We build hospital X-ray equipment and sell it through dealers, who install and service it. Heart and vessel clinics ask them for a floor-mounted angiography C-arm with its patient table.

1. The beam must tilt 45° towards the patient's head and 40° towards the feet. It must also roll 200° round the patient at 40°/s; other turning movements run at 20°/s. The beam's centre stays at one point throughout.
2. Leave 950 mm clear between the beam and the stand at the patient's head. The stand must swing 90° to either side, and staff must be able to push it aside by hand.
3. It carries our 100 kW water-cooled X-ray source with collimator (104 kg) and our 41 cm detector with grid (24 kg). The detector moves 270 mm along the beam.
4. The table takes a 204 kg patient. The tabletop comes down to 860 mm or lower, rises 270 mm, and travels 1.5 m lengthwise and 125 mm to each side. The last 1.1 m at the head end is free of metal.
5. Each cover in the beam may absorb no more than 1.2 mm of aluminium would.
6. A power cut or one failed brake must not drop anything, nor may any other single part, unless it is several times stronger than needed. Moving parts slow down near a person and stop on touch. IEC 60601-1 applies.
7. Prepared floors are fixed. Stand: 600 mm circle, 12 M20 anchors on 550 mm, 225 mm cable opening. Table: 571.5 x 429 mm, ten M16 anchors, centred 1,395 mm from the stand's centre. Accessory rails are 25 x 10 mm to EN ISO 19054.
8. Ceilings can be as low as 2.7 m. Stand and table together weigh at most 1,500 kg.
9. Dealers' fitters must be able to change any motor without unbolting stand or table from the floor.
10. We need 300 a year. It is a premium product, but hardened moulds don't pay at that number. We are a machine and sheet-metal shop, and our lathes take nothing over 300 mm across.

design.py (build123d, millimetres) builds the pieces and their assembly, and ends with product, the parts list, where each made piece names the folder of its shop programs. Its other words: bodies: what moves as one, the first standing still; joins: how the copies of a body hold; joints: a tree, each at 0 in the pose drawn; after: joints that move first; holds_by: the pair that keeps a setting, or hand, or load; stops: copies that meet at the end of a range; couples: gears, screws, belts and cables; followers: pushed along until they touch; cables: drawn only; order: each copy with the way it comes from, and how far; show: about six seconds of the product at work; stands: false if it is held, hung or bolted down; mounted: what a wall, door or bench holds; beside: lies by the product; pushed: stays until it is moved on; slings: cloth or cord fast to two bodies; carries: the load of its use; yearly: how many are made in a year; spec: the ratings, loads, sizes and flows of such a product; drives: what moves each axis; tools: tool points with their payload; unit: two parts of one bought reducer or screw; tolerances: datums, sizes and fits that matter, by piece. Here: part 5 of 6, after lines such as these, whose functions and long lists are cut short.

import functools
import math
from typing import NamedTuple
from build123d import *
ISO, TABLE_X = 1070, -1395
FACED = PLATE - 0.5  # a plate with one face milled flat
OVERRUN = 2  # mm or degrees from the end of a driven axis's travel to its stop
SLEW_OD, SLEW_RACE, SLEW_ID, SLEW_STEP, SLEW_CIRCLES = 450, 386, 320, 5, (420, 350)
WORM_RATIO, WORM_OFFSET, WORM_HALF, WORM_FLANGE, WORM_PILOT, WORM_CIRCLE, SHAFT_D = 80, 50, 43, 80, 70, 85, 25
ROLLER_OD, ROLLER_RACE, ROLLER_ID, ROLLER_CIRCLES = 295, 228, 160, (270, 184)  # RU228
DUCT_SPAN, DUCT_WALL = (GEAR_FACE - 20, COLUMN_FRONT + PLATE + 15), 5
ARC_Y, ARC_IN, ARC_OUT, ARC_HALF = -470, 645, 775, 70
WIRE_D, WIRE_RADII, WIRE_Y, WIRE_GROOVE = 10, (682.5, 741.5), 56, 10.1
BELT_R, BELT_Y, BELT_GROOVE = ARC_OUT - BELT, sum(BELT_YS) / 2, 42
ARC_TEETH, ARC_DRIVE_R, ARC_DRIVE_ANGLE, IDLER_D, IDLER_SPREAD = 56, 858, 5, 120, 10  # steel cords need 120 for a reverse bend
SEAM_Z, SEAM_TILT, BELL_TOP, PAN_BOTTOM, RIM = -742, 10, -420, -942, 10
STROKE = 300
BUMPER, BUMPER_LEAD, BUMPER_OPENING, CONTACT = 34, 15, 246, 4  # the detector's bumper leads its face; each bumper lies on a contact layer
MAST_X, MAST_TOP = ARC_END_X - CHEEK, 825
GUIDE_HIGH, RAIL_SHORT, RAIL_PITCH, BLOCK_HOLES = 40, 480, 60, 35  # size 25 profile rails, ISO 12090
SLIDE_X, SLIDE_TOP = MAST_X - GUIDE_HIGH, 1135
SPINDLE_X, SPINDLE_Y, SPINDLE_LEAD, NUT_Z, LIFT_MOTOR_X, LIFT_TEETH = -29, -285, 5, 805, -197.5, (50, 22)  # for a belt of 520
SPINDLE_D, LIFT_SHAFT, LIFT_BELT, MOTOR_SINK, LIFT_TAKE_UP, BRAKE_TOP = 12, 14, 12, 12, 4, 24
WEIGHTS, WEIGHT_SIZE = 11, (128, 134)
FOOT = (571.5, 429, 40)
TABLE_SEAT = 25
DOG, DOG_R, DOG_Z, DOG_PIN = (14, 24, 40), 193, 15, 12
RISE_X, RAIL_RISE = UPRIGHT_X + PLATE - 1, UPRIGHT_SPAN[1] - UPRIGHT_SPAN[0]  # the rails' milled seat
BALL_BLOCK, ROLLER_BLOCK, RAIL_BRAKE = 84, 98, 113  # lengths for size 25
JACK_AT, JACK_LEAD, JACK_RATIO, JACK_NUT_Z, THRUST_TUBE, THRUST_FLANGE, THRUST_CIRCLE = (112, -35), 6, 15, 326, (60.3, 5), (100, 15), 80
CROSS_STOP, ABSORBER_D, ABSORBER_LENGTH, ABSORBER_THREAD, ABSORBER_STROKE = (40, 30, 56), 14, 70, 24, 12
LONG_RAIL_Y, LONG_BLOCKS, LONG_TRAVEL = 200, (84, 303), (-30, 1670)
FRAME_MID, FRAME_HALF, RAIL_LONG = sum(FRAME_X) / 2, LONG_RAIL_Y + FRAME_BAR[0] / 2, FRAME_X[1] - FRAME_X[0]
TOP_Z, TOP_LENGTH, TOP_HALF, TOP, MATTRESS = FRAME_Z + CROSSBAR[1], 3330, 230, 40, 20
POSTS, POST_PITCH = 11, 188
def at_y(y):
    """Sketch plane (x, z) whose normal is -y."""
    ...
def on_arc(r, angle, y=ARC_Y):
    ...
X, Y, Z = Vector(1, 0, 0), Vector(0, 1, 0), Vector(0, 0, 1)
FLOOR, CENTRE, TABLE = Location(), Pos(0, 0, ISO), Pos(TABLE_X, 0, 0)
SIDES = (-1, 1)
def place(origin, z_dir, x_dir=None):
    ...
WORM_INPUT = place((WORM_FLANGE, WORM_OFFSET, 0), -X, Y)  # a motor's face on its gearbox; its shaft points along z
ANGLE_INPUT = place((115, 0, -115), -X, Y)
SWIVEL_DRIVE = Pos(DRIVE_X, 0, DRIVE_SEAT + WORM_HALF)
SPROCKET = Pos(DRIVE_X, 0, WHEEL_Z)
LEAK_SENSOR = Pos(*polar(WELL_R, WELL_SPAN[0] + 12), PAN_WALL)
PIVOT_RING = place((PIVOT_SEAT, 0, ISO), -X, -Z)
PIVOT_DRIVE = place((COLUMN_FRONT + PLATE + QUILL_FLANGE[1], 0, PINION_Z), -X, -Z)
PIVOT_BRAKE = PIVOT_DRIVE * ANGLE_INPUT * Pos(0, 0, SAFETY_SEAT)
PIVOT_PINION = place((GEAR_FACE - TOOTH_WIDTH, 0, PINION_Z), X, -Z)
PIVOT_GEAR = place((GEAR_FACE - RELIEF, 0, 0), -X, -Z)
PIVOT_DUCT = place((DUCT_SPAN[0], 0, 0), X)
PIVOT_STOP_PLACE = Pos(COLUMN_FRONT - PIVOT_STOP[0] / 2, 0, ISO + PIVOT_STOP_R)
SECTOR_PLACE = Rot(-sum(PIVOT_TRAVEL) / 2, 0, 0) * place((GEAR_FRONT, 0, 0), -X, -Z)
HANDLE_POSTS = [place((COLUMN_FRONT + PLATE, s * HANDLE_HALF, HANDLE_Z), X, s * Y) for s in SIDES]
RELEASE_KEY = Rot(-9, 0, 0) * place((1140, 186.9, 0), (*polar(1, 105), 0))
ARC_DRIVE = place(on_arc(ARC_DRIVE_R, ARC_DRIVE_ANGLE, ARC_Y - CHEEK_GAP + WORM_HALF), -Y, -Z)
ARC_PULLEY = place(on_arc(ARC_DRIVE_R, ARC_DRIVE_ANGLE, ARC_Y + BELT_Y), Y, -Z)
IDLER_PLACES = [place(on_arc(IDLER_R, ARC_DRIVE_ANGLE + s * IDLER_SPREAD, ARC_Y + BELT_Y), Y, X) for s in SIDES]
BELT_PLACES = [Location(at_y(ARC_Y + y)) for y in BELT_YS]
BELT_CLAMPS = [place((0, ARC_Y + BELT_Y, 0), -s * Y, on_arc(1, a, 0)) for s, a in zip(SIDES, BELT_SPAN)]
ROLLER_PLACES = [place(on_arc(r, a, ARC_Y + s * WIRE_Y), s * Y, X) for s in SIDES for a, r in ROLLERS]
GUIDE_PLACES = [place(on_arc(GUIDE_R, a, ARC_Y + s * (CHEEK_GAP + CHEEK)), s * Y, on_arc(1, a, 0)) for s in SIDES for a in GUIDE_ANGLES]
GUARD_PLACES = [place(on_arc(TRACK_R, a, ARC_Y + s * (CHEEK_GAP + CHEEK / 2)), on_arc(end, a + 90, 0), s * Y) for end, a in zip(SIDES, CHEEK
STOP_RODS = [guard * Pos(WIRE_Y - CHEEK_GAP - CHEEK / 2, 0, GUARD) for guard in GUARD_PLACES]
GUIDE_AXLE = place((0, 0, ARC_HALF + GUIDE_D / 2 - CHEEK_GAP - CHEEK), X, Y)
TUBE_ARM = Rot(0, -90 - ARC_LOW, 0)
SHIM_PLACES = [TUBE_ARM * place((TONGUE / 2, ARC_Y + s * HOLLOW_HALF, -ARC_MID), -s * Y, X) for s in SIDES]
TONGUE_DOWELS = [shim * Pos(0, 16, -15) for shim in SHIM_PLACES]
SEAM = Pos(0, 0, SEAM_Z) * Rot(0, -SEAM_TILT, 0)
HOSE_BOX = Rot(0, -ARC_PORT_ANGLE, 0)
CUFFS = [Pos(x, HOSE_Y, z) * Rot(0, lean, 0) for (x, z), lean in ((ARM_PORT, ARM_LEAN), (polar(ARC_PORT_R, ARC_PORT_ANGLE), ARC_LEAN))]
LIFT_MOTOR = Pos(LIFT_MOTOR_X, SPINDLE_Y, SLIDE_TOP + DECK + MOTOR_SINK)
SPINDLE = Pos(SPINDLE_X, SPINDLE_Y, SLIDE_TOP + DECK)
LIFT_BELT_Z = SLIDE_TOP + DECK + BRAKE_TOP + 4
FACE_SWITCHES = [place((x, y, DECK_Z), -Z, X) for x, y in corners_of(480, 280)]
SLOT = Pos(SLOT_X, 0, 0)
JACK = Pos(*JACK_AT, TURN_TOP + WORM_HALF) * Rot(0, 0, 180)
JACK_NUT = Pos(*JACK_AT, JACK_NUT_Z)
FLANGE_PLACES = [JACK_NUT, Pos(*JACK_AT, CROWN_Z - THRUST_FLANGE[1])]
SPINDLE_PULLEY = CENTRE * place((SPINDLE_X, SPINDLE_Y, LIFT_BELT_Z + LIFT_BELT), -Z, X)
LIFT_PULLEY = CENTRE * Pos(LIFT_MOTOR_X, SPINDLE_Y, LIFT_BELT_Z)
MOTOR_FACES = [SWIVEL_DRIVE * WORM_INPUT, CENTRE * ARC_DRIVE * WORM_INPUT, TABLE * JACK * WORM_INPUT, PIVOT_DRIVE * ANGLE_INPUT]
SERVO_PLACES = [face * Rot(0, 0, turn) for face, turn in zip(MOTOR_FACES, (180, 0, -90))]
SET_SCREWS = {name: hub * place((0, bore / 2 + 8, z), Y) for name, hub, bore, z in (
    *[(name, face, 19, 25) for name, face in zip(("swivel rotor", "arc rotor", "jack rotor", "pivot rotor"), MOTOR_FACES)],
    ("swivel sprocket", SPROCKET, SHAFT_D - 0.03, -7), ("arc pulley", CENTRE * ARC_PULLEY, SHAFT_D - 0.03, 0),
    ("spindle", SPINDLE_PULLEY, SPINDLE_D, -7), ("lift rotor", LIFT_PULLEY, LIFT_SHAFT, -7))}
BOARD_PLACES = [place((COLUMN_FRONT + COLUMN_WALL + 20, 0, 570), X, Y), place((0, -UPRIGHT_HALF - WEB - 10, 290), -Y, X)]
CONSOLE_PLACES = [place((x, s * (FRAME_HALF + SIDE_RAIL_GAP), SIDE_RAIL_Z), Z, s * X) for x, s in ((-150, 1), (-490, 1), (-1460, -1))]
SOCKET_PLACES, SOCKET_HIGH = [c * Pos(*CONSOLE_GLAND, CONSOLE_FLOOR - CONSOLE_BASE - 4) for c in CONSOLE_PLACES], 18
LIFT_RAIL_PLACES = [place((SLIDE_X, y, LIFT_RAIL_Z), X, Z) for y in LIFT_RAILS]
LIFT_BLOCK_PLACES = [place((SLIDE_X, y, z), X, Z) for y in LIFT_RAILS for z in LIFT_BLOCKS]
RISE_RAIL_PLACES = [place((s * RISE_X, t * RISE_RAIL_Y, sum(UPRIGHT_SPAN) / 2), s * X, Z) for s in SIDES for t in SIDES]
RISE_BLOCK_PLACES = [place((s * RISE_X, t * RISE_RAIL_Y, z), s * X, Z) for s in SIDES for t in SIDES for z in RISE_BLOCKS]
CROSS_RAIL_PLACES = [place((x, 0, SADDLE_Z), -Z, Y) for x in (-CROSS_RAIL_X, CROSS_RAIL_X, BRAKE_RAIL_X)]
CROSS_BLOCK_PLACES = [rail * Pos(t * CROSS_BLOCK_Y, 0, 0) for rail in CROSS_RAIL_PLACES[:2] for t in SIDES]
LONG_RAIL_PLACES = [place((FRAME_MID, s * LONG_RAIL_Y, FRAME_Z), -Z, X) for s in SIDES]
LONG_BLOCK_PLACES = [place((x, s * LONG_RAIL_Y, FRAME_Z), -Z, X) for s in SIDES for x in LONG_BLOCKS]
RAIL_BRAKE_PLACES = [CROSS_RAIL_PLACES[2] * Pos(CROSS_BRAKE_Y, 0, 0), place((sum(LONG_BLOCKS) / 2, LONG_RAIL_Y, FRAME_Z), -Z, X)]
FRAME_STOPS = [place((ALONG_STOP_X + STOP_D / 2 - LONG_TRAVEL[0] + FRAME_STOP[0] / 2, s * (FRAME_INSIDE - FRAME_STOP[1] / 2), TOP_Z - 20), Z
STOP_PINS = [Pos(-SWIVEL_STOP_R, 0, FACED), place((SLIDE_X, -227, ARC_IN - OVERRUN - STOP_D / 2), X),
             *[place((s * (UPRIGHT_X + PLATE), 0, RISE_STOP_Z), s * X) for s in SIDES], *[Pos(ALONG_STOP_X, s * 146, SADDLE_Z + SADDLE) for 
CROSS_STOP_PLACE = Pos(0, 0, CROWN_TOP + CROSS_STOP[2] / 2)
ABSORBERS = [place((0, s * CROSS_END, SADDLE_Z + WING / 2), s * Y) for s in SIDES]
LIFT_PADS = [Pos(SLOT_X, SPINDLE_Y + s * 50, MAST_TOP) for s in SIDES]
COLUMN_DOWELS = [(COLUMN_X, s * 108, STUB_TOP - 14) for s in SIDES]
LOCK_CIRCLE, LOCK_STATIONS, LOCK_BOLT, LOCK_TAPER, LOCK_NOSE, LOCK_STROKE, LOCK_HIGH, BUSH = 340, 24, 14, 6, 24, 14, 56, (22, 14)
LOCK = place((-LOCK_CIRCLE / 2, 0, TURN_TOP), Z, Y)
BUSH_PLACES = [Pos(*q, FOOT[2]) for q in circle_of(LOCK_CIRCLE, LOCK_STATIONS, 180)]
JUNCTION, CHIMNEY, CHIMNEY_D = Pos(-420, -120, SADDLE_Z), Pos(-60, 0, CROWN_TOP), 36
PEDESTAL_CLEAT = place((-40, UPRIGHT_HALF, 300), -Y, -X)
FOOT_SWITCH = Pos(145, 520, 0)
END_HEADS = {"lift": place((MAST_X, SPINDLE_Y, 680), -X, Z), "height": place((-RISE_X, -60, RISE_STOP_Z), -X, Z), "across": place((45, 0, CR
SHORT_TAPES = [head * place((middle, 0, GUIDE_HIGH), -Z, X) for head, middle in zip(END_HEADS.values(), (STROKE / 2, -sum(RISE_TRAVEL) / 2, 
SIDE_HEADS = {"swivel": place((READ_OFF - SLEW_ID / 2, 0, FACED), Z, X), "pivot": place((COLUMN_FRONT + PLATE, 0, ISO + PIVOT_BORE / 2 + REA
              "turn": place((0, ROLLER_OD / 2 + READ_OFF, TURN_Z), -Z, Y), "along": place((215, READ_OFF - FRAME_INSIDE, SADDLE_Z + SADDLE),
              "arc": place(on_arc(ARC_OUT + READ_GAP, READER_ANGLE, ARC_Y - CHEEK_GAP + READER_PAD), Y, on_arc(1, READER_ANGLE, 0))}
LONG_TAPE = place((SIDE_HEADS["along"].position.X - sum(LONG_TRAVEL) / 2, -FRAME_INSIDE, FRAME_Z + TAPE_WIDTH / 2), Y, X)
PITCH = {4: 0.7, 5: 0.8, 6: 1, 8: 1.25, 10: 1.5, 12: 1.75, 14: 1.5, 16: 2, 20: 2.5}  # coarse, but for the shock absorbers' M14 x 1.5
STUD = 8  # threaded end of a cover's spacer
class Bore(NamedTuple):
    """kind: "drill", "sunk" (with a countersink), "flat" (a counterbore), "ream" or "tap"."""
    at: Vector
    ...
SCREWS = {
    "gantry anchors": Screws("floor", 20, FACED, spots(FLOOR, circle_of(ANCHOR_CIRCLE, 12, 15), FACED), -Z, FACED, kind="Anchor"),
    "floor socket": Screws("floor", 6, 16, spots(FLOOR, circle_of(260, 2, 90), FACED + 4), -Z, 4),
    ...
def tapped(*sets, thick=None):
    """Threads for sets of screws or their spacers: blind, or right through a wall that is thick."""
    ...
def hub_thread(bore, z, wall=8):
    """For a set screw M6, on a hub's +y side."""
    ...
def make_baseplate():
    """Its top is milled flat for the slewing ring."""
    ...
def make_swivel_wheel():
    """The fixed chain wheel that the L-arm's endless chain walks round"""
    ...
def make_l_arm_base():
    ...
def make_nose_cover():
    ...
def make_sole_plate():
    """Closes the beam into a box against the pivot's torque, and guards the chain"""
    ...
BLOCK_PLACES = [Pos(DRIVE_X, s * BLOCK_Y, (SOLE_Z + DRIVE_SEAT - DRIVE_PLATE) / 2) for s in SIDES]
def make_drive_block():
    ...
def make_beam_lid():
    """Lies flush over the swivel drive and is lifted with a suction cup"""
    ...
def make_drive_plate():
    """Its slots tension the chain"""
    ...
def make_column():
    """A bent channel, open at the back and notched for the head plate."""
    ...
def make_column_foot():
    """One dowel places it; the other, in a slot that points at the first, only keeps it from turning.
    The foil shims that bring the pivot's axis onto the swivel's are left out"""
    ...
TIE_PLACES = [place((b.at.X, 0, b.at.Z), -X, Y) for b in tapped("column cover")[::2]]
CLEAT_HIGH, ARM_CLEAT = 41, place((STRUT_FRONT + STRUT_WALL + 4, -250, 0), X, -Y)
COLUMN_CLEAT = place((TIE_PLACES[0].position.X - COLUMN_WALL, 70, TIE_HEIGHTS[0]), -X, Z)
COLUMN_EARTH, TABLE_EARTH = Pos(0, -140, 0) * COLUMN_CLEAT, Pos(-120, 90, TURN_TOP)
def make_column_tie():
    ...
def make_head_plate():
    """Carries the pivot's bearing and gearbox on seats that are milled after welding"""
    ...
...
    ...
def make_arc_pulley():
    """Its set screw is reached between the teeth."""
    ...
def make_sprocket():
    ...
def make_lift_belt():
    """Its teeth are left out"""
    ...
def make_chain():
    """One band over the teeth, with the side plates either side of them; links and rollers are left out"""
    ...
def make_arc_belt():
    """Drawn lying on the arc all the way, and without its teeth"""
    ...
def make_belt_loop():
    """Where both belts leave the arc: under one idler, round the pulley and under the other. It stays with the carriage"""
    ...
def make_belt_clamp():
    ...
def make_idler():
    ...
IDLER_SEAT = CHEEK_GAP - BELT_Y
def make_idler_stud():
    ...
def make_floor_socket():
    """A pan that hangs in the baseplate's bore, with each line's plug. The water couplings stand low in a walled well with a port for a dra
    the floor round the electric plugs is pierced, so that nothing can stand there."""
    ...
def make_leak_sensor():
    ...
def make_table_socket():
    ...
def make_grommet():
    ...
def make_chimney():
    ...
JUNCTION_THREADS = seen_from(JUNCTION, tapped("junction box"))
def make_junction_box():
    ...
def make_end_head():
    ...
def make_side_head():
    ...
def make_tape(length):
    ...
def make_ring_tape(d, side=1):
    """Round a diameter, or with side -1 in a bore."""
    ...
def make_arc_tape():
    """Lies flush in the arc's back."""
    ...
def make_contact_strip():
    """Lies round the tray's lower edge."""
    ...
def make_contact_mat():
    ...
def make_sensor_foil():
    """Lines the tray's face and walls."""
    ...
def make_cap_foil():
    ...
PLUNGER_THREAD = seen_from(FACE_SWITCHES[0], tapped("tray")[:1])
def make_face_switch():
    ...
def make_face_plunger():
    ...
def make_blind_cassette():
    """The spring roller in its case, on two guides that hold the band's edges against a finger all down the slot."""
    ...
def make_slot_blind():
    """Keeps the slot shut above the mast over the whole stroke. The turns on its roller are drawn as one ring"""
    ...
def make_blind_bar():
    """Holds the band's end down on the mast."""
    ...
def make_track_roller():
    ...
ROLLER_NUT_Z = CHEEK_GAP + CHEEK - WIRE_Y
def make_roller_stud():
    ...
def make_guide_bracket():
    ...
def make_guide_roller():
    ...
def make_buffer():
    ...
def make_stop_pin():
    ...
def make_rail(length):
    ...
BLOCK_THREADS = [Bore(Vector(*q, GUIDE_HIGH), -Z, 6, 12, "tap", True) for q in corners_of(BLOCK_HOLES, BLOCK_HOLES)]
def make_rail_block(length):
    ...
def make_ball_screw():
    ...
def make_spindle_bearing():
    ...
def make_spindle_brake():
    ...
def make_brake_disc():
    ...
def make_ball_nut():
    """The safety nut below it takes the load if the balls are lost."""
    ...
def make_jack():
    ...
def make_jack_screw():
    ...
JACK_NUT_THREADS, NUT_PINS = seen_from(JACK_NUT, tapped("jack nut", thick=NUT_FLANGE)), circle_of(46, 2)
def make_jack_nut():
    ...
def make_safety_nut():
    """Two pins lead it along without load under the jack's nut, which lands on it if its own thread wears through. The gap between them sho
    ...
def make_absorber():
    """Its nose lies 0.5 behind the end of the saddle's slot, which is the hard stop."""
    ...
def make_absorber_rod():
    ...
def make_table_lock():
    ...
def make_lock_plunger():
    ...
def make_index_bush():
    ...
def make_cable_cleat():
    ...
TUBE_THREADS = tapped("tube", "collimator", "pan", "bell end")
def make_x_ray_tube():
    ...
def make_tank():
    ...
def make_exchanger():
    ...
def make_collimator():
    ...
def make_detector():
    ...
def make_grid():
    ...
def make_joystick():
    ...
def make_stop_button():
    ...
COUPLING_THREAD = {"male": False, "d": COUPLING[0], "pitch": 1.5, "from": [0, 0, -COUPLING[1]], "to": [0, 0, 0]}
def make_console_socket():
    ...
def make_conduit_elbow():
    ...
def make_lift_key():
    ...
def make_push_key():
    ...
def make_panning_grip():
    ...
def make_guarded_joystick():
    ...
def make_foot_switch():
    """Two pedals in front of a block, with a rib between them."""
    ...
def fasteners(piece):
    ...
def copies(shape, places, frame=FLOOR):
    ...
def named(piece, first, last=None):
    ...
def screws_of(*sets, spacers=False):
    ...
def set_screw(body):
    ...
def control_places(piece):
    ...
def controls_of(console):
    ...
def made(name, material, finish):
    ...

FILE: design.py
def bought(name, grams, finish="steel", threads=(), **more):
    listed = [{"male": False, "d": b.d, "pitch": PITCH[b.d], "from": list(b.at), "to": list(b.at + b.way * b.depth)} if isinstance(b, Bore) else b for b in threads]
    return {"bought": name, "grams": grams, "finish": finish, **({"threads": listed} if listed else {}), **more}


def stud(d, z0, z1):
    return {"male": True, "d": d, "pitch": PITCH[d], "from": [0, 0, z0], "to": [0, 0, z1]}


def hinge(name, on, where, frame=FLOOR, **more):
    """A hinge about a place's z; the body that it moves has its name."""
    axis = Plane(frame * where)
    return {"name": name, "type": "hinge", "on": on, "moves": name, "at": list(axis.origin), "axis": list(axis.z_dir), **more}


if __name__ == "__main__":
    roller_rings = [PIVOT_RING, TABLE * Pos(0, 0, TABLE_SEAT)]
    both_sides = [TABLE, TABLE * Rot(0, 0, 180)]
    assembly = Compound(children=[
        FLOOR * make_baseplate(),  # Baseplate-1
        FLOOR * make_floor_socket(),  # Floor socket-1
        LEAK_SENSOR * make_leak_sensor(),  # Leak sensor-1
        Pos(0, 0, FACED) * make_bearing_ring(True, SLEW_OD, SLEW_RACE, SLEW_ID, SLEW_STEP, SLEW_CIRCLES[0]),  # Slewing ring outer-1
        Pos(0, 0, FACED) * make_bearing_ring(False, SLEW_OD, SLEW_RACE, SLEW_ID, SLEW_STEP, SLEW_CIRCLES[1]),  # Slewing ring inner-1
        FLOOR * make_swivel_wheel(),  # Swivel wheel-1
        FLOOR * make_l_arm_base(),  # L-arm base-1
        FLOOR * make_nose_cover(),  # Nose cover-1
        FLOOR * make_sole_plate(),  # Sole plate-1
        *copies(make_drive_block(), BLOCK_PLACES),  # Drive block
        FLOOR * make_beam_lid(),  # Beam lid-1
        FLOOR * make_drive_plate(),  # Drive plate-1
        SWIVEL_DRIVE * make_clutch_gearbox(),  # Swivel gearbox-1
        SWIVEL_DRIVE * make_worm_wheel(83, 68),  # Swivel output-1
        MOTOR_FACES[0] * make_input_shaft(WORM_LENGTH),  # Swivel worm-1
        CENTRE * ARC_DRIVE * make_worm_gearbox(),  # Worm gearbox-1
        CENTRE * ARC_DRIVE * make_worm_wheel(90, WORM_HALF + 2),  # Worm wheel-1
        MOTOR_FACES[1] * make_input_shaft(WORM_LENGTH),  # Worm-1
        *copies(make_servo(80, 150), SERVO_PLACES),  # Servo
        *copies(make_rotor(80, 150, 35), MOTOR_FACES[:3]),  # Servo rotor
        SPROCKET * make_sprocket(),  # Swivel sprocket-1
        FLOOR * make_chain(),  # Swivel chain-1
        FLOOR * make_column(),  # Column-1
        FLOOR * make_column_foot(),  # Column foot-1
        *copies(make_column_tie(), TIE_PLACES),  # Column tie
        *copies(unit(disc(10, 0, 30)), [*map(Pos, COLUMN_DOWELS), *[CENTRE * q for q in TONGUE_DOWELS]]),  # Dowel
        *copies(make_cable_cleat(), [COLUMN_CLEAT, CENTRE * ARM_CLEAT, TABLE * PEDESTAL_CLEAT]),  # Cable cleat
        *copies(unit(disc(14, 0, 7), disc(6, -8, 12)), [COLUMN_EARTH, TABLE * TABLE_EARTH]),  # Earth stud
        FLOOR * make_head_plate(),  # Head plate-1
        FLOOR * make_column_cover(),  # Column cover-1
        FLOOR * make_handle(),  # Handle-1
        *copies(make_handle_post(), HANDLE_POSTS),  # Handle post
        FLOOR * make_pivot_band(),  # Pivot band-1
        FLOOR * make_pinion_pod(),  # Pinion pod-1
        *copies(make_bearing_ring(True, ROLLER_OD, ROLLER_RACE, ROLLER_ID, 0, ROLLER_CIRCLES[0]), roller_rings),  # Roller ring outer
        *copies(make_bearing_ring(False, ROLLER_OD, ROLLER_RACE, ROLLER_ID, 0, ROLLER_CIRCLES[1]), roller_rings),  # Roller ring inner
        PIVOT_DRIVE * make_angle_gearbox(),  # Pivot gearbox-1
        PIVOT_DRIVE * make_angle_output(),  # Pivot output-1
        PIVOT_DRIVE * ANGLE_INPUT * make_angle_input(),  # Pivot input-1
        PIVOT_BRAKE * make_pivot_brake(),  # Pivot brake-1
        PIVOT_BRAKE * make_pivot_brake_disc(),  # Pivot brake disc-1
        PIVOT_DRIVE * ANGLE_INPUT * make_servo(80, 175),  # Pivot servo-1
        PIVOT_DRIVE * ANGLE_INPUT * make_rotor(80, 175, 35),  # Pivot rotor-1
        PIVOT_PINION * make_pivot_pinion(),  # Pivot pinion-1
        PIVOT_PINION * make_end_washer(),  # End washer-1
        PIVOT_DRIVE * make_pinion_quill(),  # Pinion quill-1
        PIVOT_DRIVE * make_needle_bearing(),  # Needle bearing-1
        PIVOT_STOP_PLACE * make_pivot_stop(),  # Pivot stop-1
        CENTRE * SECTOR_PLACE * make_stop_sector(),  # Stop sector-1
        CENTRE * PIVOT_DUCT * make_pivot_duct(),  # Pivot duct-1
        *copies(make_side_head(), [frame * head for frame, head in zip((FLOOR, FLOOR, TABLE, TABLE, CENTRE), SIDE_HEADS.values())]),  # Side head
        CENTRE * SIDE_HEADS["arc"] * make_reader_pad(),  # Reader pad-1
        *copies(make_end_head(), [frame * head for frame, head in zip((CENTRE, TABLE, TABLE), END_HEADS.values())]),  # End head
        *copies(make_tape(340), [frame * tape for frame, tape in zip((CENTRE, TABLE, TABLE), SHORT_TAPES)]),  # Short tape
        TABLE * LONG_TAPE * make_tape(LONG_TRAVEL[1] - LONG_TRAVEL[0] + 40),  # Long tape-1
        Pos(0, 0, FACED + SLEW_STEP) * make_ring_tape(SLEW_ID, -1),  # Swivel tape-1
        place((DUCT_SPAN[1] - 2, 0, ISO), -X) * make_ring_tape(DUCT_OD),  # Pivot tape-1
        TABLE * Pos(0, 0, FOOT[2] + 4) * make_ring_tape(ROLLER_OD),  # Table tape-1
        CENTRE * Location(at_y(ARC_Y - WIRE_Y)) * make_arc_tape(),  # Arc tape-1
        *copies(make_brake_board(), [BOARD_PLACES[0], TABLE * BOARD_PLACES[1]]),  # Brake board
        CENTRE * PIVOT_GEAR * make_pivot_gear(),  # Pivot gear-1
        CENTRE * make_offset_arm(),  # Offset arm-1
        CENTRE * make_outer_cheek(),  # Outer cheek-1
        CENTRE * make_inner_cheek(),  # Inner cheek-1
        *copies(make_track_roller(), ROLLER_PLACES, CENTRE),  # Track roller
        *copies(make_roller_stud(), ROLLER_PLACES, CENTRE),  # Roller stud
        *copies(unit(hexagon(18, 0, 10.8), less=[disc(12, 0, 11)]), [where * Pos(0, 0, ROLLER_NUT_Z) for where in ROLLER_PLACES], CENTRE),  # Roller nut
        *copies(make_track_guard(), GUARD_PLACES, CENTRE),  # Track guard
        *copies(make_lower_stop_rod(), STOP_RODS[:2], CENTRE),  # Lower stop rod
        *copies(make_upper_stop_rod(), STOP_RODS[2:], CENTRE),  # Upper stop rod
        *copies(make_guide_bracket(), GUIDE_PLACES, CENTRE),  # Guide bracket
        *copies(make_guide_roller(), [where * GUIDE_AXLE for where in GUIDE_PLACES], CENTRE),  # Guide roller
        CENTRE * ARC_PULLEY * make_arc_pulley(),  # Arc pulley-1
        *copies(make_idler(), IDLER_PLACES, CENTRE),  # Idler
        *copies(make_idler_stud(), IDLER_PLACES, CENTRE),  # Idler stud

        CENTRE * place((0, ARC_Y + BELT_Y, 0), -Y, on_arc(1, ARC_DRIVE_ANGLE, 0)) * make_belt_loop(),  # Belt loop-1
        *copies(unit(disc(6, -8, 0), less=[hexagon(3, -3, 0)]), SET_SCREWS.values()),  # Set screw
        CENTRE * make_outer_carriage_cover(),  # Outer carriage cover-1
        CENTRE * make_inner_carriage_cover(),  # Inner carriage cover-1
        CENTRE * make_hub_cover(),  # Hub cover-1
        CENTRE * make_strut_panel(),  # Strut panel-1
        CENTRE * COLLAR * make_hose_collar(),  # Hose collar-1
        *copies(make_hose_elbow(), CUFFS, CENTRE),  # Hose elbow
        *copies(make_cuff_ring(), CUFFS, CENTRE),  # Cuff ring
        CENTRE * make_hose(),  # Hose-1
        CENTRE * HOSE_BOX * make_hose_box(),  # Hose box-1
        CENTRE * make_arc(),  # Arc-1
        *copies(make_inner_track(), [Pos(0, ARC_Y + s * WIRE_Y, 0) for s in SIDES], CENTRE),  # Inner track
        *copies(make_outer_track(), [Pos(0, ARC_Y + s * WIRE_Y, 0) for s in SIDES], CENTRE),  # Outer track
        *copies(make_arc_belt(), BELT_PLACES, CENTRE),  # Arc belt
        *copies(make_belt_clamp(), BELT_CLAMPS, CENTRE),  # Belt clamp
        *copies(make_shim(), SHIM_PLACES, CENTRE),  # Shim
        *copies(make_buffer(), BUFFER_PLACES, CENTRE),  # Buffer
        CENTRE * TUBE_ARM * make_tube_arm(),  # Tube arm-1
        CENTRE * make_cradle(),  # Cradle-1
        CENTRE * make_x_ray_tube(),  # X-ray tube-1
        CENTRE * make_tank(),  # High-voltage tank-1
        CENTRE * make_exchanger(),  # Heat exchanger-1
        CENTRE * make_collimator(),  # Collimator-1
        CENTRE * SEAM * make_tube_bell(),  # Tube bell-1
        CENTRE * SEAM * make_tube_pan(),  # Tube pan-1
        CENTRE * cap_ring(BELL_TOP, CONTACT),  # Contact ring-1
        CENTRE * make_cap_rim(),  # Cap rim-1
        CENTRE * make_tube_cap(),  # Tube cap-1
        CENTRE * make_cap_foil(),  # Cap foil-1
        CENTRE * make_mast(),  # Mast-1
        *copies(make_trim_weight(), WEIGHT_PLACES, CENTRE),  # Trim weight
        CENTRE * make_end_cover(),  # End cover-1
        CENTRE * make_end_floor(),  # End floor-1
        CENTRE * make_contact_mat(),  # Contact mat-1
        CENTRE * make_end_bumper(),  # End bumper-1
        *copies(unit(disc(20, 0, SLIDE_TOP - MAST_TOP - STROKE - OVERRUN), disc(6, -10, 0)), LIFT_PADS, CENTRE),  # Stop pad
        CENTRE * make_nut_housing(),  # Nut housing-1
        CENTRE * Pos(SPINDLE_X, SPINDLE_Y, NUT_Z) * make_ball_nut(),  # Ball nut-1
        CENTRE * SPINDLE * make_ball_screw(),  # Ball screw-1
        CENTRE * SPINDLE * make_spindle_bearing(),  # Spindle bearing-1
        CENTRE * SPINDLE * make_spindle_brake(),  # Spindle brake-1
        CENTRE * SPINDLE * make_brake_disc(),  # Brake disc-1
        CENTRE * LIFT_MOTOR * Rot(0, 0, 180) * make_servo(60, 118),  # Lift servo-1
        CENTRE * LIFT_MOTOR * make_rotor(60, 118, 30),  # Lift rotor-1
        SPINDLE_PULLEY * make_pulley(LIFT_TEETH[0], 5, LIFT_BELT, SPINDLE_D),  # Spindle pulley-1
        LIFT_PULLEY * make_pulley(LIFT_TEETH[1], 5, LIFT_BELT, LIFT_SHAFT),  # Lift pulley-1
        CENTRE * place((SPINDLE_X, SPINDLE_Y, LIFT_BELT_Z), Z, -X) * make_lift_belt(),  # Lift belt-1
        CENTRE * make_lift_slide(),  # Lift slide-1
        CENTRE * make_top_bracket(),  # Top bracket-1
        CENTRE * make_motor_mount(),  # Motor mount-1
        CENTRE * make_detector_deck(),  # Detector deck-1
        CENTRE * make_detector(),  # Detector-1
        CENTRE * make_grid(),  # Scatter grid-1
        *copies(make_face_switch(), FACE_SWITCHES, CENTRE),  # Face switch
        *copies(make_face_plunger(), FACE_SWITCHES, CENTRE),  # Face plunger
        CENTRE * make_detector_tray(),  # Detector tray-1
        CENTRE * make_sensor_foil(),  # Sensor foil-1
        CENTRE * make_contact_strip(),  # Contact strip-1
        CENTRE * make_detector_bumper(),  # Detector bumper-1
        CENTRE * make_detector_cover(),  # Detector cover-1
        CENTRE * KEY_FACES[1] * make_key_pad(),  # Key pad-1
        *copies(make_lift_key(), [KEY_FACES[0], KEY_FACES[1] * Pos(0, 0, KEY_PAD), KEY_FACES[2]], CENTRE),  # Lift key
        CENTRE * make_hood(),  # Hood-1
        CENTRE * make_back_panel(),  # Back panel-1
        CENTRE * SLOT * make_blind_cassette(),  # Blind cassette-1
        CENTRE * SLOT * make_slot_blind(),  # Slot blind-1
        CENTRE * SLOT * make_blind_bar(),  # Blind bar-1
        *copies(make_rail(RAIL_SHORT), LIFT_RAIL_PLACES, CENTRE),  # Short rail
        *copies(make_rail_block(BALL_BLOCK), LIFT_BLOCK_PLACES, CENTRE),  # Rail block
        *copies(make_rail(RAIL_RISE), RISE_RAIL_PLACES, TABLE),  # Rise rail
        *copies(make_rail(RAIL_SHORT), CROSS_RAIL_PLACES, TABLE),  # Cross rail
        *copies(make_rail(RAIL_LONG), LONG_RAIL_PLACES, TABLE),  # Long rail
        *copies(make_rail_block(ROLLER_BLOCK), RISE_BLOCK_PLACES + CROSS_BLOCK_PLACES + LONG_BLOCK_PLACES, TABLE),  # Roller block
        *copies(make_rail_block(RAIL_BRAKE), RAIL_BRAKE_PLACES, TABLE),  # Rail brake
        TABLE * make_table_foot(),  # Table foot-1
        TABLE * make_table_socket(),  # Table socket-1
        *copies(make_index_bush(), BUSH_PLACES, TABLE),  # Index bush
        TABLE * Pos(-DOG_R, 0, DOG_Z) * make_stop_dog(),  # Stop dog-1
        TABLE * DOG_PIN_PLACE * Pos(0, 0, -40) * unit(disc(DOG_PIN, 0, 40)),  # Dog pin-1
        TABLE * FOOT_SWITCH * make_foot_switch(),  # Foot switch-1
        TABLE * make_grommet(),  # Grommet-1
        TABLE * CHIMNEY * make_chimney(),  # Cable bush-1
        TABLE * JUNCTION * make_junction_box(),  # Junction box-1
        TABLE * make_turntable(),  # Turntable-1
        TABLE * LOCK * make_table_lock(),  # Table lock-1
        TABLE * LOCK * make_lock_plunger(),  # Lock plunger-1
        *copies(make_upright(), both_sides),  # Upright
        *copies(make_pedestal_web(), both_sides),  # Pedestal web
        TABLE * JACK * make_jack(),  # Jack-1
        TABLE * JACK * make_jack_screw(),  # Jack screw-1
        TABLE * JACK * WORM_INPUT * make_input_shaft(WORM_LENGTH),  # Jack worm-1
        TABLE * JACK_NUT * make_jack_nut(),  # Jack nut-1
        TABLE * JACK_NUT * make_safety_nut(),  # Safety nut-1
        *copies(make_leg(), both_sides),  # Leg
        *copies(make_riser_web(), both_sides),  # Riser web
        TABLE * JACK_NUT * Pos(0, 0, THRUST_FLANGE[1]) * make_thrust_tube(),  # Thrust tube-1
        *copies(make_thrust_flange(), FLANGE_PLACES, TABLE),  # Thrust flange
        TABLE * make_crown_plate(),  # Crown plate-1
        *copies(make_skirt(), both_sides),  # Skirt
        *copies(make_sleeve(), both_sides),  # Sleeve
        TABLE * make_pedestal_cap(),  # Pedestal cap-1
        TABLE * make_saddle(),  # Saddle-1
        TABLE * CROSS_STOP_PLACE * make_cross_stop(),  # Cross stop-1
        *copies(make_absorber(), ABSORBERS, TABLE),  # Shock absorber
        *copies(make_absorber_rod(), ABSORBERS, TABLE),  # Absorber rod
        *copies(make_stop_pin(), [frame * pin for frame, pin in zip([FLOOR, CENTRE] + [TABLE] * 4, STOP_PINS)]),  # Stop pin
        TABLE * make_belly(),  # Belly-1
        TABLE * BEAM_PLACES[0] * make_near_beam(),  # Near beam-1
        TABLE * BEAM_PLACES[1] * make_far_beam(),  # Far beam-1
        TABLE * CROSSBAR_PLACE * make_crossbar(),  # Crossbar-1
        *copies(make_frame_stop(), FRAME_STOPS, TABLE),  # Frame stop
        *copies(make_side_rail(), SIDE_RAIL_PLACES, TABLE),  # Side rail
        *copies(make_rail_post(), POST_PLACES, TABLE),  # Rail post
        TABLE * make_table_top(),  # Table top-1
        *copies(make_mattress(), [Pos(0, 0, TOP_Z + TOP + k * MATTRESS) for k in range(2)], TABLE),  # Mattress
        *copies(make_console_base(), CONSOLE_PLACES, TABLE),  # Console base
        *copies(make_console_clamp(), CONSOLE_PLACES, TABLE),  # Console clamp
        *copies(make_console_cover(), CONSOLE_PLACES, TABLE),  # Console cover
        *copies(make_console_socket(), SOCKET_PLACES, TABLE),  # Console socket
        TABLE * SOCKET_PLACES[2] * make_conduit_elbow(),  # Conduit elbow-1
        *copies(make_joystick(), control_places("Joystick"), TABLE),  # Joystick
        *copies(make_guarded_joystick(), control_places("Guarded joystick"), TABLE),  # Guarded joystick
        *copies(make_panning_grip(), control_places("Panning grip"), TABLE),  # Panning grip
        *copies(make_push_key(), [TABLE * q for q in control_places("Push key")] + [CENTRE * RELEASE_KEY]),  # Push key
        *copies(make_stop_button(), control_places("Stop button"), TABLE),  # Stop button
        *fasteners("Anchor M16"),  # Anchor M16
        *fasteners("Anchor M20"),  # Anchor M20
        *fasteners("Bolt M6x40"),  # Bolt M6x40
        *fasteners("Button screw M8x20"),  # Button screw M8x20
        *fasteners("Cover screw M5x8"),  # Cover screw M5x8
        *fasteners("Cover screw M5x10"),  # Cover screw M5x10
        *fasteners("Cover screw M5x16"),  # Cover screw M5x16
        *fasteners("Screw M5x12"),  # Screw M5x12
        *fasteners("Screw M5x16"),  # Screw M5x16
        *fasteners("Screw M5x20"),  # Screw M5x20
        *fasteners("Screw M5x30"),  # Screw M5x30
        *fasteners("Screw M5x80"),  # Screw M5x80
        *fasteners("Screw M6x16"),  # Screw M6x16
        *fasteners("Screw M6x20"),  # Screw M6x20
        *fasteners("Screw M6x25"),  # Screw M6x25
        *fasteners("Screw M8x25"),  # Screw M8x25
        *fasteners("Screw M8x35"),  # Screw M8x35
        *fasteners("Screw M10x25"),  # Screw M10x25
        *fasteners("Screw M10x30"),  # Screw M10x30
        *fasteners("Screw M10x35"),  # Screw M10x35
        *fasteners("Screw M10x40"),  # Screw M10x40
        *fasteners("Screw M10x55"),  # Screw M10x55
        *fasteners("Screw M10x60"),  # Screw M10x60
        *fasteners("Screw M10x90"),  # Screw M10x90
        *fasteners("Screw M12x40"),  # Screw M12x40
        *fasteners("Screw M12x45"),  # Screw M12x45
        *fasteners("Screw M12x240"),  # Screw M12x240
        *fasteners("Sunk screw M5x30"),  # Sunk screw M5x30
        *fasteners("Sunk screw M6x16"),  # Sunk screw M6x16
        *fasteners("Sunk screw M6x20"),  # Sunk screw M6x20
        *fasteners("Sunk screw M6x50"),  # Sunk screw M6x50
        *fasteners("Spacer 10"),  # Spacer 10
        *fasteners("Spacer 20"),  # Spacer 20
        *fasteners("Spacer 35"),  # Spacer 35
        *fasteners("Spacer 50"),  # Spacer 50
        *fasteners("Spacer 80"),  # Spacer 80
        *fasteners("Spacer 140"),  # Spacer 140
    ])

WHITE, IVORY, BLACK, GREY = "#e6e3da paint", "#e6e3da plastic", "#1b1b1e paint", "#8c8c90 paint"
STEEL, ALUMINIUM = "mild steel S235", "aluminium 6061-T6"
SLEWING_RING = "four-point slewing ring bearing 320 x 450 x 40, sealed"
ROLLER_RING = "crossed-roller bearing RU228, 160 x 295 x 35, sealed"
WORM_GEARBOX = "worm gearbox size 50, 80:1, 65 N m, 150 N m in an emergency stop"
CLUTCH_GEARBOX = f"{WORM_GEARBOX}, with a spring-applied multi-disc clutch to its output shaft that slips at 100 N m and is released by 24 V 30 W"
ANGLE_GEARBOX = "right-angle planetary gearbox size 142, 100:1, 600 N m, with through input shaft"
SECOND_BRAKE = "spring-applied disc brake 24 V 20 W, 4 N m, keyed bore 14"  # 1600 N m at the pivot, against the 885 of its worst unbalance
SERVO, PIVOT_SERVO, LIFT_SERVO = (f"servo motor 230 V {watts} W 3000 rpm with 24 V brake of {hold} N m and encoder" for watts, hold in ((750, 3.2), (1000, 6), (200, 1.3)))
BALL_SCREW = "ball screw 16 x 5 with flange nut, safety nut and bearing unit"
SPINDLE_BRAKE = "spring-applied disc brake 24 V 8 W, 1.5 N m, keyed bore 12"  # the detector's weight turns the screw with 0.35 N m
IDLER = "belt tension idler 120 x 42 on ball bearings, with eccentric and M16 stud"
ARC_BELT = "open timing belt 8M x 20, steel cord, 2.6 kN working pull"  # either of the two holds the arc alone
SCREW_JACK = "worm gearbox jack 25 kN, 15:1, with self-locking lead screw Tr30 x 6, nut and safety nut"
RAIL_GUIDE = "profile rail guide size 25 with ball blocks"
ROLLER_GUIDE = "profile rail guide size 25 with roller blocks of 57 kN static rating and spring-applied 24 V rail brake"
TRACK_ROLLER, GUIDE_ROLLER = "track roller bearing LFR5302-10 on eccentric stud", "side guide roller 32 on an eccentric axle, in its bracket"
TABLE_LOCK = "solenoid lock 24 V 20 W with a spring-loaded hardened taper plunger 14"
FACE_SWITCH = "guided safety plunger switch 24 V with M5 ends, sprung 3 N, opens after 1 of its 10 mm"
ROLLER_BLIND = "spring roller blind 41 x 450 of coated fabric, with side guides and end bar"
ABSORBER = "hydraulic shock absorber M14 x 1.5 with return spring, stroke 12, 20 J"
X_RAY_SOURCE = "rotating-anode X-ray source 100 kW with tank and oil-to-water exchanger"
FLAT_PANEL = "flat X-ray detector 41 cm, 24 V, with scatter grid"
STANDARDS = {"Screw": "ISO4762", "Bolt": "ISO4017", "Sunk screw": "ISO10642", "Cover screw": "ISO7380", "Button screw": "ISO7380"}

ARC_STOPS = named("Lower stop rod", 1, 2) + named("Upper stop rod", 1, 2)
LINKS = {
    "floor": ["Baseplate-1", "Floor socket-1", "Leak sensor-1", "Stop pin-1", "Side head-1", "Slewing ring outer-1", "Swivel wheel-1", "Table foot-1", "Table socket-1", "Roller ring outer-2",
              "Table tape-1", *named("Index bush", 1, LOCK_STATIONS), "Foot switch-1", *screws_of("table anchors", "table ring", "table socket")],
    "L-arm": ["Slewing ring inner-1", "Swivel tape-1", "L-arm base-1", "Nose cover-1", "Drive plate-1", "Swivel gearbox-1", "Servo-1", "Swivel chain-1", "Column-1",
              "Column foot-1", *named("Column tie", 1, 2), *named("Dowel", 1, 2), "Head plate-1", "Column cover-1", "Handle-1", *named("Handle post", 1, 2), "Pivot band-1",
              "Pinion pod-1", "Roller ring outer-1", "Pivot gearbox-1", "Pinion quill-1", "Needle bearing-1", "Pivot servo-1", "Pivot stop-1", "Side head-2", "Brake board-1",
              "Sole plate-1", *named("Drive block", 1, 2), "Beam lid-1", "Cable cleat-1", "Earth stud-1", "Pivot brake-1"],
    "offset arm": ["Roller ring inner-1", "Pivot gear-1", "Stop sector-1", "Pivot duct-1", "Pivot tape-1", "Offset arm-1", "Outer cheek-1", "Inner cheek-1",
                   *named("Roller stud", 1, 16), *named("Roller nut", 1, 16), *named("Guide bracket", 1, 4), "Worm gearbox-1", "Side head-5", "Reader pad-1", "Servo-2",
                   *named("Idler stud", 1, 2), "Belt loop-1", "Outer carriage cover-1", "Inner carriage cover-1", "Hub cover-1", "Push key-3",
                   "Strut panel-1", "Hose collar-1", *named("Track guard", 1, 4), *ARC_STOPS, "Cable cleat-2"],
    "arc": ["Arc-1", *named("Inner track", 1, 2), *named("Outer track", 1, 2), *named("Arc belt", 1, 2), *named("Belt clamp", 1, 2), *named("Buffer", 1, 4), "Hose box-1",
            "Tube arm-1", *named("Shim", 1, 2), *named("Dowel", 3, 4), "Cradle-1", "X-ray tube-1", "High-voltage tank-1", "Heat exchanger-1", "Collimator-1", "Tube bell-1",
            "Tube pan-1", "Contact ring-1", "Cap rim-1", "Tube cap-1", "Mast-1", *named("Trim weight", 1, WEIGHTS), "End cover-1", "Contact mat-1", "End bumper-1",
            "Nut housing-1", "Ball nut-1", *named("Rail block", 1, 4), *named("Stop pad", 1, 2), "End head-1", "Arc tape-1", "Cap foil-1", "End floor-1", "Blind bar-1"],
    "arm cuff": ["Hose elbow-1", "Cuff ring-1", "Hose-1"], "arc cuff": ["Hose elbow-2", "Cuff ring-2"],
    "detector": ["Lift slide-1", *named("Short rail", 1, 2), "Stop pin-2", "Short tape-1", "Top bracket-1", "Motor mount-1", "Spindle bearing-1", "Spindle brake-1",
                 "Lift servo-1", "Lift belt-1", "Detector deck-1", "Detector-1", "Scatter grid-1", *named("Face switch", 1, 4),
                 "Detector cover-1", "Key pad-1", *named("Lift key", 1, 3), "Hood-1", "Back panel-1", "Blind cassette-1", "Slot blind-1"],
    "tray": ["Detector tray-1", *named("Face plunger", 1, 4), "Sensor foil-1", "Contact strip-1", "Detector bumper-1"],
    "pedestal": ["Roller ring inner-2", "Turntable-1", "Table lock-1", "Dog pin-1", "Grommet-1", "Side head-3", *named("Upright", 1, 2), *named("Pedestal web", 1, 2),
                 *named("Rise rail", 1, 4), *named("Stop pin", 3, 4), "End head-2", "Jack-1", "Servo-3", "Brake board-2", "Earth stud-2", "Cable cleat-3", *named("Skirt", 1, 2)],
    "riser": [*named("Leg", 1, 2), *named("Riser web", 1, 2), "Thrust tube-1", *named("Thrust flange", 1, 2), "Crown plate-1", "Jack nut-1", "Safety nut-1", "Short tape-2",
              *named("Roller block", 1, 12), "Rail brake-1", "Cross stop-1", "End head-3", "Cable bush-1", *named("Sleeve", 1, 2), "Pedestal cap-1"],
    "saddle": ["Saddle-1", *named("Cross rail", 1, 3), "Short tape-3", *named("Roller block", 13, 16), "Rail brake-2", *named("Stop pin", 5, 6), "Side head-4", "Belly-1",
               "Junction box-1", *named("Shock absorber", 1, 2)],
    "top": ["Near beam-1", "Far beam-1", "Crossbar-1", *named("Frame stop", 1, 2), *named("Long rail", 1, 2), "Long tape-1", *named("Side rail", 1, 2),
            *named("Rail post", 1, 2 * POSTS), "Table top-1", *named("Mattress", 1, 2), *named("Console base", 1, 3), *named("Console clamp", 1, 3),
            *named("Console cover", 1, 3), *named("Console socket", 1, 3), "Conduit elbow-1", *controls_of(1), *controls_of(2), *controls_of(3)],
    "pivot pinion": ["Pivot output-1", "Pivot pinion-1", "End washer-1"],
}
SHAFTS = {"swivel sprocket": ["Swivel output-1", "Swivel sprocket-1"], "swivel rotor": ["Servo rotor-1", "Swivel worm-1"],
          "pivot rotor": ["Pivot rotor-1", "Pivot input-1", "Pivot brake disc-1"],
          "arc pulley": ["Worm wheel-1", "Arc pulley-1"], "arc rotor": ["Servo rotor-2", "Worm-1"], "spindle": ["Ball screw-1", "Brake disc-1", "Spindle pulley-1"],
          "lift rotor": ["Lift rotor-1", "Lift pulley-1"], "jack rotor": ["Servo rotor-3", "Jack worm-1"]}

product = {
    "name": "Floor-mounted angiography C-arm with patient table",
    "yearly": 300,
    "pieces": {
        **made("Baseplate", STEEL, GREY), **made("Swivel wheel", "steel C45", "blackened steel"), **made("L-arm base", "cast iron", WHITE),
        **made("Nose cover", "ABS V0", WHITE), **made("Drive plate", STEEL, "zinc steel"), **made("Column", STEEL, WHITE),
        **made("Column foot", STEEL, WHITE), **made("Column tie", STEEL, WHITE), **made("Head plate", STEEL, WHITE),
        **made("Column cover", "ABS V0", WHITE), **made("Handle", STEEL, WHITE), **made("Pivot band", "aluminium 5052-H32", GREY),
        **made("Pinion pod", "ABS V0", WHITE), **made("Pivot gear", "alloy steel 42CrMo4", "blackened steel"), **made("Pivot pinion", "case-hardening steel 16MnCr5", "blackened steel"),
        **made("Pinion quill", "steel C45", "blackened steel"), **made("Offset arm", "aluminium A356", "aluminium"),
        **made("Outer cheek", ALUMINIUM, "aluminium"), **made("Inner cheek", ALUMINIUM, "aluminium"), **made("Outer carriage cover", "ABS V0", BLACK),
        **made("Inner carriage cover", "ABS V0", BLACK), **made("Hub cover", "ABS V0", BLACK), **made("Strut panel", "ABS V0", BLACK),
        **made("Hose collar", "acetal (POM)", "black plastic"), **made("Hose elbow", "PVC", IVORY), **made("Hose box", "acetal (POM)", IVORY),
        **made("Arc", "aluminium 6063-T6", WHITE), **made("Inner track", "stainless steel 420", "stainless steel"),
        **made("Outer track", "stainless steel 420", "stainless steel"), **made("Pivot duct", ALUMINIUM, "aluminium"),
        **made("Tube arm", "aluminium A356", WHITE), **made("Cradle", ALUMINIUM, "aluminium"), **made("Tube bell", "ABS V0", WHITE),
        **made("Tube pan", "ABS V0", WHITE), **made("Cap rim", "foam", "black rubber"), **made("Tube cap", "PC", IVORY),
        **made("Mast", ALUMINIUM, WHITE), **made("Trim weight", STEEL, "zinc steel"), **made("End cover", "ABS V0", WHITE),
        **made("End bumper", "foam", "#2a2a2c plastic"), **made("Nut housing", ALUMINIUM, "aluminium"), **made("Lift slide", ALUMINIUM, "aluminium"),
        **made("Top bracket", ALUMINIUM, "aluminium"), **made("Detector deck", ALUMINIUM, "aluminium"), **made("Detector tray", "PC", IVORY),
        **made("Detector bumper", "foam", "#2a2a2c plastic"), **made("Detector cover", "ABS V0", WHITE), **made("Key pad", "ABS V0", WHITE),
        **made("Hood", "ABS V0", WHITE), **made("Back panel", "aluminium 5052-H32", WHITE), **made("Table foot", STEEL, BLACK),
        **made("Turntable", STEEL, GREY), **made("Upright", STEEL, GREY), **made("Pedestal web", STEEL, GREY), **made("Leg", STEEL, GREY),
        **made("Thrust tube", STEEL, GREY), **made("Crown plate", STEEL, GREY), **made("Skirt", "steel DC01", BLACK), **made("Sleeve", "steel DC01", WHITE),
        **made("Pedestal cap", "ABS V0", WHITE), **made("Saddle", ALUMINIUM, "aluminium"), **made("Belly", "steel DC01", WHITE),
        **made("Near beam", "structural steel S355", WHITE), **made("Far beam", "structural steel S355", WHITE), **made("Frame stop", STEEL, "zinc steel"),
        **made("Crossbar", STEEL, WHITE), **made("Side rail", "stainless steel 304", "stainless steel"), **made("Rail post", "stainless steel 303", "stainless steel"),
        **made("Mattress", "foam", "#d9d5d8 plastic"), **made("Console cover", "ABS V0", WHITE), **made("Console base", "aluminium 5052-H32", WHITE),
        **made("Console clamp", "aluminium 6063-T6", "aluminium"), **made("Brake board", "FR4", "green plastic"),
        **made("Sole plate", STEEL, GREY), **made("Drive block", STEEL, GREY), **made("Beam lid", STEEL, WHITE), **made("Motor mount", ALUMINIUM, "aluminium"),
        **made("Track guard", STEEL, "zinc steel"), **made("Cuff ring", "aluminium 5052-H32", WHITE), **made("End floor", "aluminium 5052-H32", "aluminium"),
        **made("Riser web", STEEL, GREY), **made("Shim", "stainless steel 304", "stainless steel"), **made("Thrust flange", STEEL, GREY),
        **made("Handle post", STEEL, "zinc steel"), **made("Stop sector", "structural steel S355", "zinc steel"), **made("Pivot stop", STEEL, "zinc steel"),
        **made("Stop dog", "steel C45", "blackened steel"), **made("Cross stop", STEEL, "zinc steel"), **made("Reader pad", "aluminium 5052-H32", "aluminium"),
        **made("Lower stop rod", ALUMINIUM, WHITE), **made("Upper stop rod", ALUMINIUM, WHITE),
        "Floor socket": bought("bulkhead connector panel with sealed plugs for power, servo and signal lines, and dry-break water couplings in a drained well", 1200, "grey plastic"),
        "Leak sensor": bought("self-adhesive water leak sensor 24 V", 12, "black plastic"),
        "Table socket": bought("bulkhead connector panel for servo and control lines", 400, "grey plastic"),
        "Junction box": bought("junction box 24 V with conduit gland", 350, "grey plastic", JUNCTION_THREADS),
        "Slewing ring outer": bought(SLEWING_RING, 11000),
        "Slewing ring inner": bought(SLEWING_RING, 10000, threads=ring_threads(SLEW_STEP, SLEW_CIRCLES[1])),
        "Roller ring outer": bought(ROLLER_RING, 6400),
        "Roller ring inner": bought(ROLLER_RING, 5000, threads=ring_threads(0, ROLLER_CIRCLES[1])),
        "Swivel gearbox": bought(CLUTCH_GEARBOX, 4400, "#3d6ea5 paint", WORM_THREADS[::2] + input_flange(WORM_INPUT, WORM_LENGTH)[2]),
        "Swivel output": bought(CLUTCH_GEARBOX, 1300), "Swivel worm": bought(CLUTCH_GEARBOX, 500, threads=hub_thread(19, 25)),
        "Worm gearbox": bought(WORM_GEARBOX, 2400, "#3d6ea5 paint", WORM_THREADS + input_flange(WORM_INPUT, WORM_LENGTH)[2]),
        "Worm wheel": bought(WORM_GEARBOX, 1300),
        "Worm": bought(WORM_GEARBOX, 500, threads=hub_thread(19, 25)),
        "Pivot gearbox": bought(ANGLE_GEARBOX, 17500, "#3d6ea5 paint", input_flange(ANGLE_INPUT, ANGLE_LENGTH)[2] + ANGLE_THREADS),
        "Pivot output": bought(ANGLE_GEARBOX, 3000, threads=ANGLE_END),
        "Needle bearing": bought("needle roller bearing NK60/25 without inner ring", 180), "End washer": bought("countersunk shaft end washer 50", 65, "zinc steel"),
        "Pivot input": bought(ANGLE_GEARBOX, 530, threads=hub_thread(19, 25)),
        "Pivot brake": bought(SECOND_BRAKE, 950, "black paint"), "Pivot brake disc": bought(SECOND_BRAKE, 110),
        "Servo": bought(SERVO, 2500, "black paint"), "Servo rotor": bought(SERVO, 900),
        "Pivot servo": bought(PIVOT_SERVO, 3000, "black paint"), "Pivot rotor": bought(PIVOT_SERVO, 1100),
        "Lift servo": bought(LIFT_SERVO, 1050, "black paint"), "Lift rotor": bought(LIFT_SERVO, 350),
        "Side head": bought("absolute magnetic encoder head 24 V with two limit outputs, side-reading", 50, "black plastic"),
        "End head": bought("absolute magnetic encoder head 24 V with two limit outputs, end-reading", 50, "black plastic"),
        **{name: bought(f"self-adhesive absolute code tape 10 x 1.5, {size}", grams, "black plastic") for name, size, grams in (
            ("Short tape", "340 long", 22), ("Long tape", "1740 long", 110), ("Swivel tape", "ring for a 320 bore", 65), ("Pivot tape", "ring 130", 26),
            ("Table tape", "ring 295", 60), ("Arc tape", "2300 long", 145))},
        "Swivel sprocket": bought("sprocket 08B-1, 15 teeth, keyed hub", 180, threads=hub_thread(SHAFT_D, -7)),
        "Swivel chain": bought("roller chain 08B-1, 204 links, 18 kN", 1800),
        "Arc pulley": bought("timing pulley 8M, 56 teeth, keyed bore", 1700, "aluminium", hub_thread(SHAFT_D, 0)),
        "Arc belt": bought(ARC_BELT, 290, "black rubber", material="rubber"), "Belt loop": bought(ARC_BELT, 70, "black rubber", material="rubber"),
        "Belt clamp": bought("end clamp for two 8M x 20 belts, seven teeth", 190, "dark grey paint"),  # its toothed shoe is drawn as part of the belts
        "Idler": bought(IDLER, 1300), "Idler stud": bought(IDLER, 290, threads=[stud(16, IDLER_SEAT, IDLER_SEAT + 24)]),
        "Spindle pulley": bought("timing pulley 5M, 50 teeth, keyed hub", 210, "aluminium", hub_thread(SPINDLE_D, -7)),
        "Lift pulley": bought("timing pulley 5M, 22 teeth, keyed hub", 135, threads=hub_thread(LIFT_SHAFT, -7)),
        "Spindle brake": bought(SPINDLE_BRAKE, 260, "black paint"), "Brake disc": bought(SPINDLE_BRAKE, 50),
        "Stop pad": bought("polyurethane buffer 20 x 8 with M6 stud", 8, "black plastic", [stud(6, 0, -10)]),
        **{f"Contact {kind}": bought(f"self-adhesive safety contact {kind} 24 V, opens at 20 N{more}", grams, "black rubber", material="rubber")
           for kind, grams, more in (("strip", 220, ""), ("mat", 180, ", faced with a capacitive proximity foil"), ("ring", 70, ""))},
        **{name: bought(f"radiolucent capacitive proximity sensor foil 24 V, self-adhesive, {size}", grams, "black plastic")
           for name, size, grams in (("Sensor foil", "650 x 650", 240), ("Cap foil", "390 x 370", 80))},
        "Face switch": bought(FACE_SWITCH, 45, threads=[stud(5, 0, -STUD)]), "Face plunger": bought(FACE_SWITCH, 25, threads=PLUNGER_THREAD),
        "Blind cassette": bought(ROLLER_BLIND, 170, "aluminium"), "Blind bar": bought(ROLLER_BLIND, 10, "aluminium"),
        "Slot blind": bought(ROLLER_BLIND, 25, "#b4b4b2 plastic", material="fabric", flexible=True),
        "Lift belt": bought("timing belt 520-5M x 12", 27, "black rubber", material="rubber"),

        "Track roller": bought(TRACK_ROLLER, 170),
        "Roller stud": bought(TRACK_ROLLER, 100, threads=[stud(12, ROLLER_NUT_Z, ROLLER_NUT_Z + 14)]),
        "Guide bracket": bought(GUIDE_ROLLER, 190), "Guide roller": bought(GUIDE_ROLLER, 60, "black plastic"),
        "Buffer": bought("rubber buffer 32 x 26 on a steel core, with M8 stud", 85, "black rubber", [stud(8, 0, -10)]),
        "Hose": bought("corrugated cable hose 124, coated fabric on a wire helix", 400, "#eeeef2 plastic", material="fabric", flexible=True),
        "X-ray tube": bought(X_RAY_SOURCE, 52000, "#b8b29c paint", TUBE_THREADS),
        "High-voltage tank": bought(X_RAY_SOURCE, 24000, "aluminium"),
        "Heat exchanger": bought(X_RAY_SOURCE, 8000, "copper", tapped("bell side")),
        "Collimator": bought("motorised collimator 24 V with contour filter", 20000, "dark grey paint", tapped("bell")),
        "Detector": bought(FLAT_PANEL, 22000, "dark grey paint", tapped("detector")),
        "Scatter grid": bought(FLAT_PANEL, 2000, "black plastic"),
        "Lift key": bought("self-adhesive rocker key 24 V", 25, "#b04a50 plastic", material="ABS"),
        "Ball screw": bought(BALL_SCREW, 650), "Ball nut": bought(BALL_SCREW, 220), "Spindle bearing": bought(BALL_SCREW, 260),
        "Short rail": bought(RAIL_GUIDE, 1540), "Rail block": bought(RAIL_GUIDE, 510, threads=BLOCK_THREADS),
        "Rise rail": bought(ROLLER_GUIDE, 1760), "Cross rail": bought(ROLLER_GUIDE, 1540), "Long rail": bought(ROLLER_GUIDE, 6480),
        "Roller block": bought(ROLLER_GUIDE, 620, threads=BLOCK_THREADS), "Rail brake": bought(ROLLER_GUIDE, 900, "black paint", BLOCK_THREADS),
        "Jack": bought(SCREW_JACK, 5500, "#3d6ea5 paint", input_flange(WORM_INPUT, WORM_LENGTH)[2]),
        "Jack screw": bought(SCREW_JACK, 2900), "Jack worm": bought(SCREW_JACK, 500, threads=hub_thread(19, 25)),
        "Jack nut": bought(SCREW_JACK, 980, "brass", JACK_NUT_THREADS), "Safety nut": bought(SCREW_JACK, 440, "brass"),
        "Shock absorber": bought(ABSORBER, 55, "blackened steel", [stud(ABSORBER_D, ABSORBER_LENGTH, 0.5)]), "Absorber rod": bought(ABSORBER, 8),
        "Table lock": bought(TABLE_LOCK, 520), "Lock plunger": bought(TABLE_LOCK, 85),
        "Index bush": bought("hardened taper bush 22 x 14 for a 14 indexing plunger", 28),
        "Grommet": bought("nylon cable bush 100 x 25", 30, "black plastic"), "Cable bush": bought("nylon cable bush 36 x 64", 35, "black plastic"),
        "Earth stud": bought("earth stud M6 with ring lug, lock washer and nut", 15, "brass", [stud(6, 0, -8)]),
        "Cable cleat": bought("hinged cable clamp 40 with lining and M6 stud", 70, "zinc steel", [stud(6, 0, -8)]),
        "Table top": bought("radiolucent carbon-fibre sandwich top 3330 x 460 with solid grooves for its frame", 22000, "#202022 plastic"),
        "Console socket": bought("feed-through connector 24 V with terminals, 16 mm clip-in", 25, "grey plastic", [COUPLING_THREAD]),
        "Joystick": bought("hold-to-run joystick 24 V, 22 mm clip-in", 70, "dark grey plastic"),
        "Guarded joystick": bought("hold-to-run joystick 24 V with guard hoop, 22 mm clip-in", 110, "dark grey plastic"),
        "Panning grip": bought("palm switch 24 V, 22 mm clip-in", 80, "dark grey plastic"), "Push key": bought("push button 24 V, 22 mm clip-in", 25, "grey plastic"),
        "Conduit elbow": bought("right-angle plug with coupling ring M32 and gland for a 40 conduit", 140, "grey plastic", [{**COUPLING_THREAD, "male": True, "to": [0, 0, -1]}]),
        "Foot switch": bought("two-pedal X-ray foot switch 24 V", 2400, "dark grey paint"),
        "Stop button": bought("two-channel emergency stop button 24 V, 22 mm clip-in", 50, "#c0281e plastic"),
        "Dowel": {"bought": "ISO2338 10x30"}, "Stop pin": bought("hardened stop pin with a knurled shank 16 and a buffer sleeve 30", 160, "black plastic"),
        "Dog pin": {"bought": "ISO2338 12x40"}, "Roller nut": {"bought": "ISO4032 M12"}, "Set screw": {"bought": "ISO4026 M6x8"},
        **{s.piece: {"bought": f"{STANDARDS[s.kind]} M{s.d}x{s.length}"} for s in SCREWS.values() if s.kind in STANDARDS},
        # The anchors run on into the concrete, M20 by 170 and M16 by 125, and weigh about 490 and 250 g whole. Only what stands above the floor is drawn and weighed
        "Anchor M20": bought("socket-head anchor screw M20, drawn and weighed down to the concrete", 140, "zinc steel"),
        "Anchor M16": bought("socket-head anchor screw M16, drawn and weighed down to the concrete", 85, "zinc steel"),
        **{f"Spacer {s.spacer}": bought(f"hexagon spacer M5 x {s.spacer}, male-female", round(0.4 * s.spacer), "zinc steel",
                                        [Bore(Vector(), -Z, 5, spacer_thread(s.spacer)), stud(5, -s.spacer, -s.spacer - STUD)]) for s in SCREWS.values() if s.spacer},
    },
    "bodies": {
        **{link: parts + [copy for name, s in SCREWS.items() if s.body == link for copy in screws_of(name) + screws_of(name, spacers=True) * bool(s.spacer)]
           for link, parts in LINKS.items()},
        **{shaft: [*parts, set_screw(shaft)] for shaft, parts in SHAFTS.items()},
        "lock plunger": ["Lock plunger-1"], "stop dog": ["Stop dog-1"], "jack screw": ["Jack screw-1"], **{f"idler {k}": [f"Idler-{k}"] for k in (1, 2)},
        **{f"absorber {k}": [f"Absorber rod-{k}"] for k in (1, 2)},
        **{f"roller {k}": [f"Track roller-{k}"] for k in range(1, 17)}, **{f"guide {k}": [f"Guide roller-{k}"] for k in range(1, 5)},
    },
    "joins": [
        *[["Column-1", other, "weld"] for other in ("Column foot-1", "Head plate-1", *named("Column tie", 1, 2))],  # MAG fillets, as all welds here
        *[["Turntable-1", other, "weld"] for other in named("Upright", 1, 2) + named("Pedestal web", 1, 2)],
        *[[upright, web, "weld"] for upright in named("Upright", 1, 2) for web in named("Pedestal web", 1, 2)],
        *[[flange, "Thrust tube-1", "weld"] for flange in named("Thrust flange", 1, 2)], *[[bar, "Sole plate-1", "weld"] for bar in named("Drive block", 1, 2)],
        # Dowels are m6 in H7, with retaining compound
        *[[dowel, "L-arm base-1", "press"] for dowel in named("Dowel", 1, 2)], *[[dowel, "Tube arm-1", "press"] for dowel in named("Dowel", 3, 4)],
        *[[pin, part, "press"] for pin, part in zip(named("Stop pin", 1, 6), ("Baseplate-1", "Lift slide-1", "Upright-2", "Upright-1", "Saddle-1", "Saddle-1"))],
        ["Dog pin-1", "Turntable-1", "press"], ["Needle bearing-1", "Pinion quill-1", "press"], *[[bush, "Table foot-1", "press"] for bush in named("Index bush", 1, LOCK_STATIONS)],
        *[[part, "Arc-1", "glue"] for part in (*named("Inner track", 1, 2), *named("Outer track", 1, 2))],  # they bear on the floors of their grooves
        *[[belt, clamp, "clamp"] for belt in named("Arc belt", 1, 2) for clamp in named("Belt clamp", 1, 2)],
        *[[*pair, "glue"] for pair in (("Swivel tape-1", "Slewing ring inner-1"), ("Pivot tape-1", "Pivot duct-1"), ("Table tape-1", "Roller ring outer-2"), ("Arc tape-1", "Arc-1"),
                                       ("Short tape-1", "Lift slide-1"), ("Short tape-2", "Leg-2"), ("Short tape-3", "Saddle-1"), ("Long tape-1", "Near beam-1"))],
        ["Pivot duct-1", "Pivot gear-1", "glue"], ["Grommet-1", "Turntable-1", "glue"], ["Cable bush-1", "Crown plate-1", "glue"], ["Leak sensor-1", "Floor socket-1", "glue"],
        *[[part, f"Hose elbow-{k}", "glue"] for k in (1, 2) for part in ("Hose-1", f"Cuff ring-{k}")],
        ["Contact ring-1", "Tube bell-1", "glue"], ["Contact mat-1", "End floor-1", "glue"], ["Contact strip-1", "Detector tray-1", "glue"], ["Sensor foil-1", "Detector tray-1", "glue"],
        ["Cap rim-1", "Contact ring-1", "glue"],  # by reclosable tape, so that the cap pulls off over the bell's screws
        ["Beam lid-1", "L-arm base-1", "rests"], ["Tube cap-1", "Cap rim-1", "glue"], ["End bumper-1", "Contact mat-1", "glue"],
        ["Hood-1", "Back panel-1", "glue"], ["Blind cassette-1", "Back panel-1", "glue"], ["Cap foil-1", "Tube cap-1", "glue"],
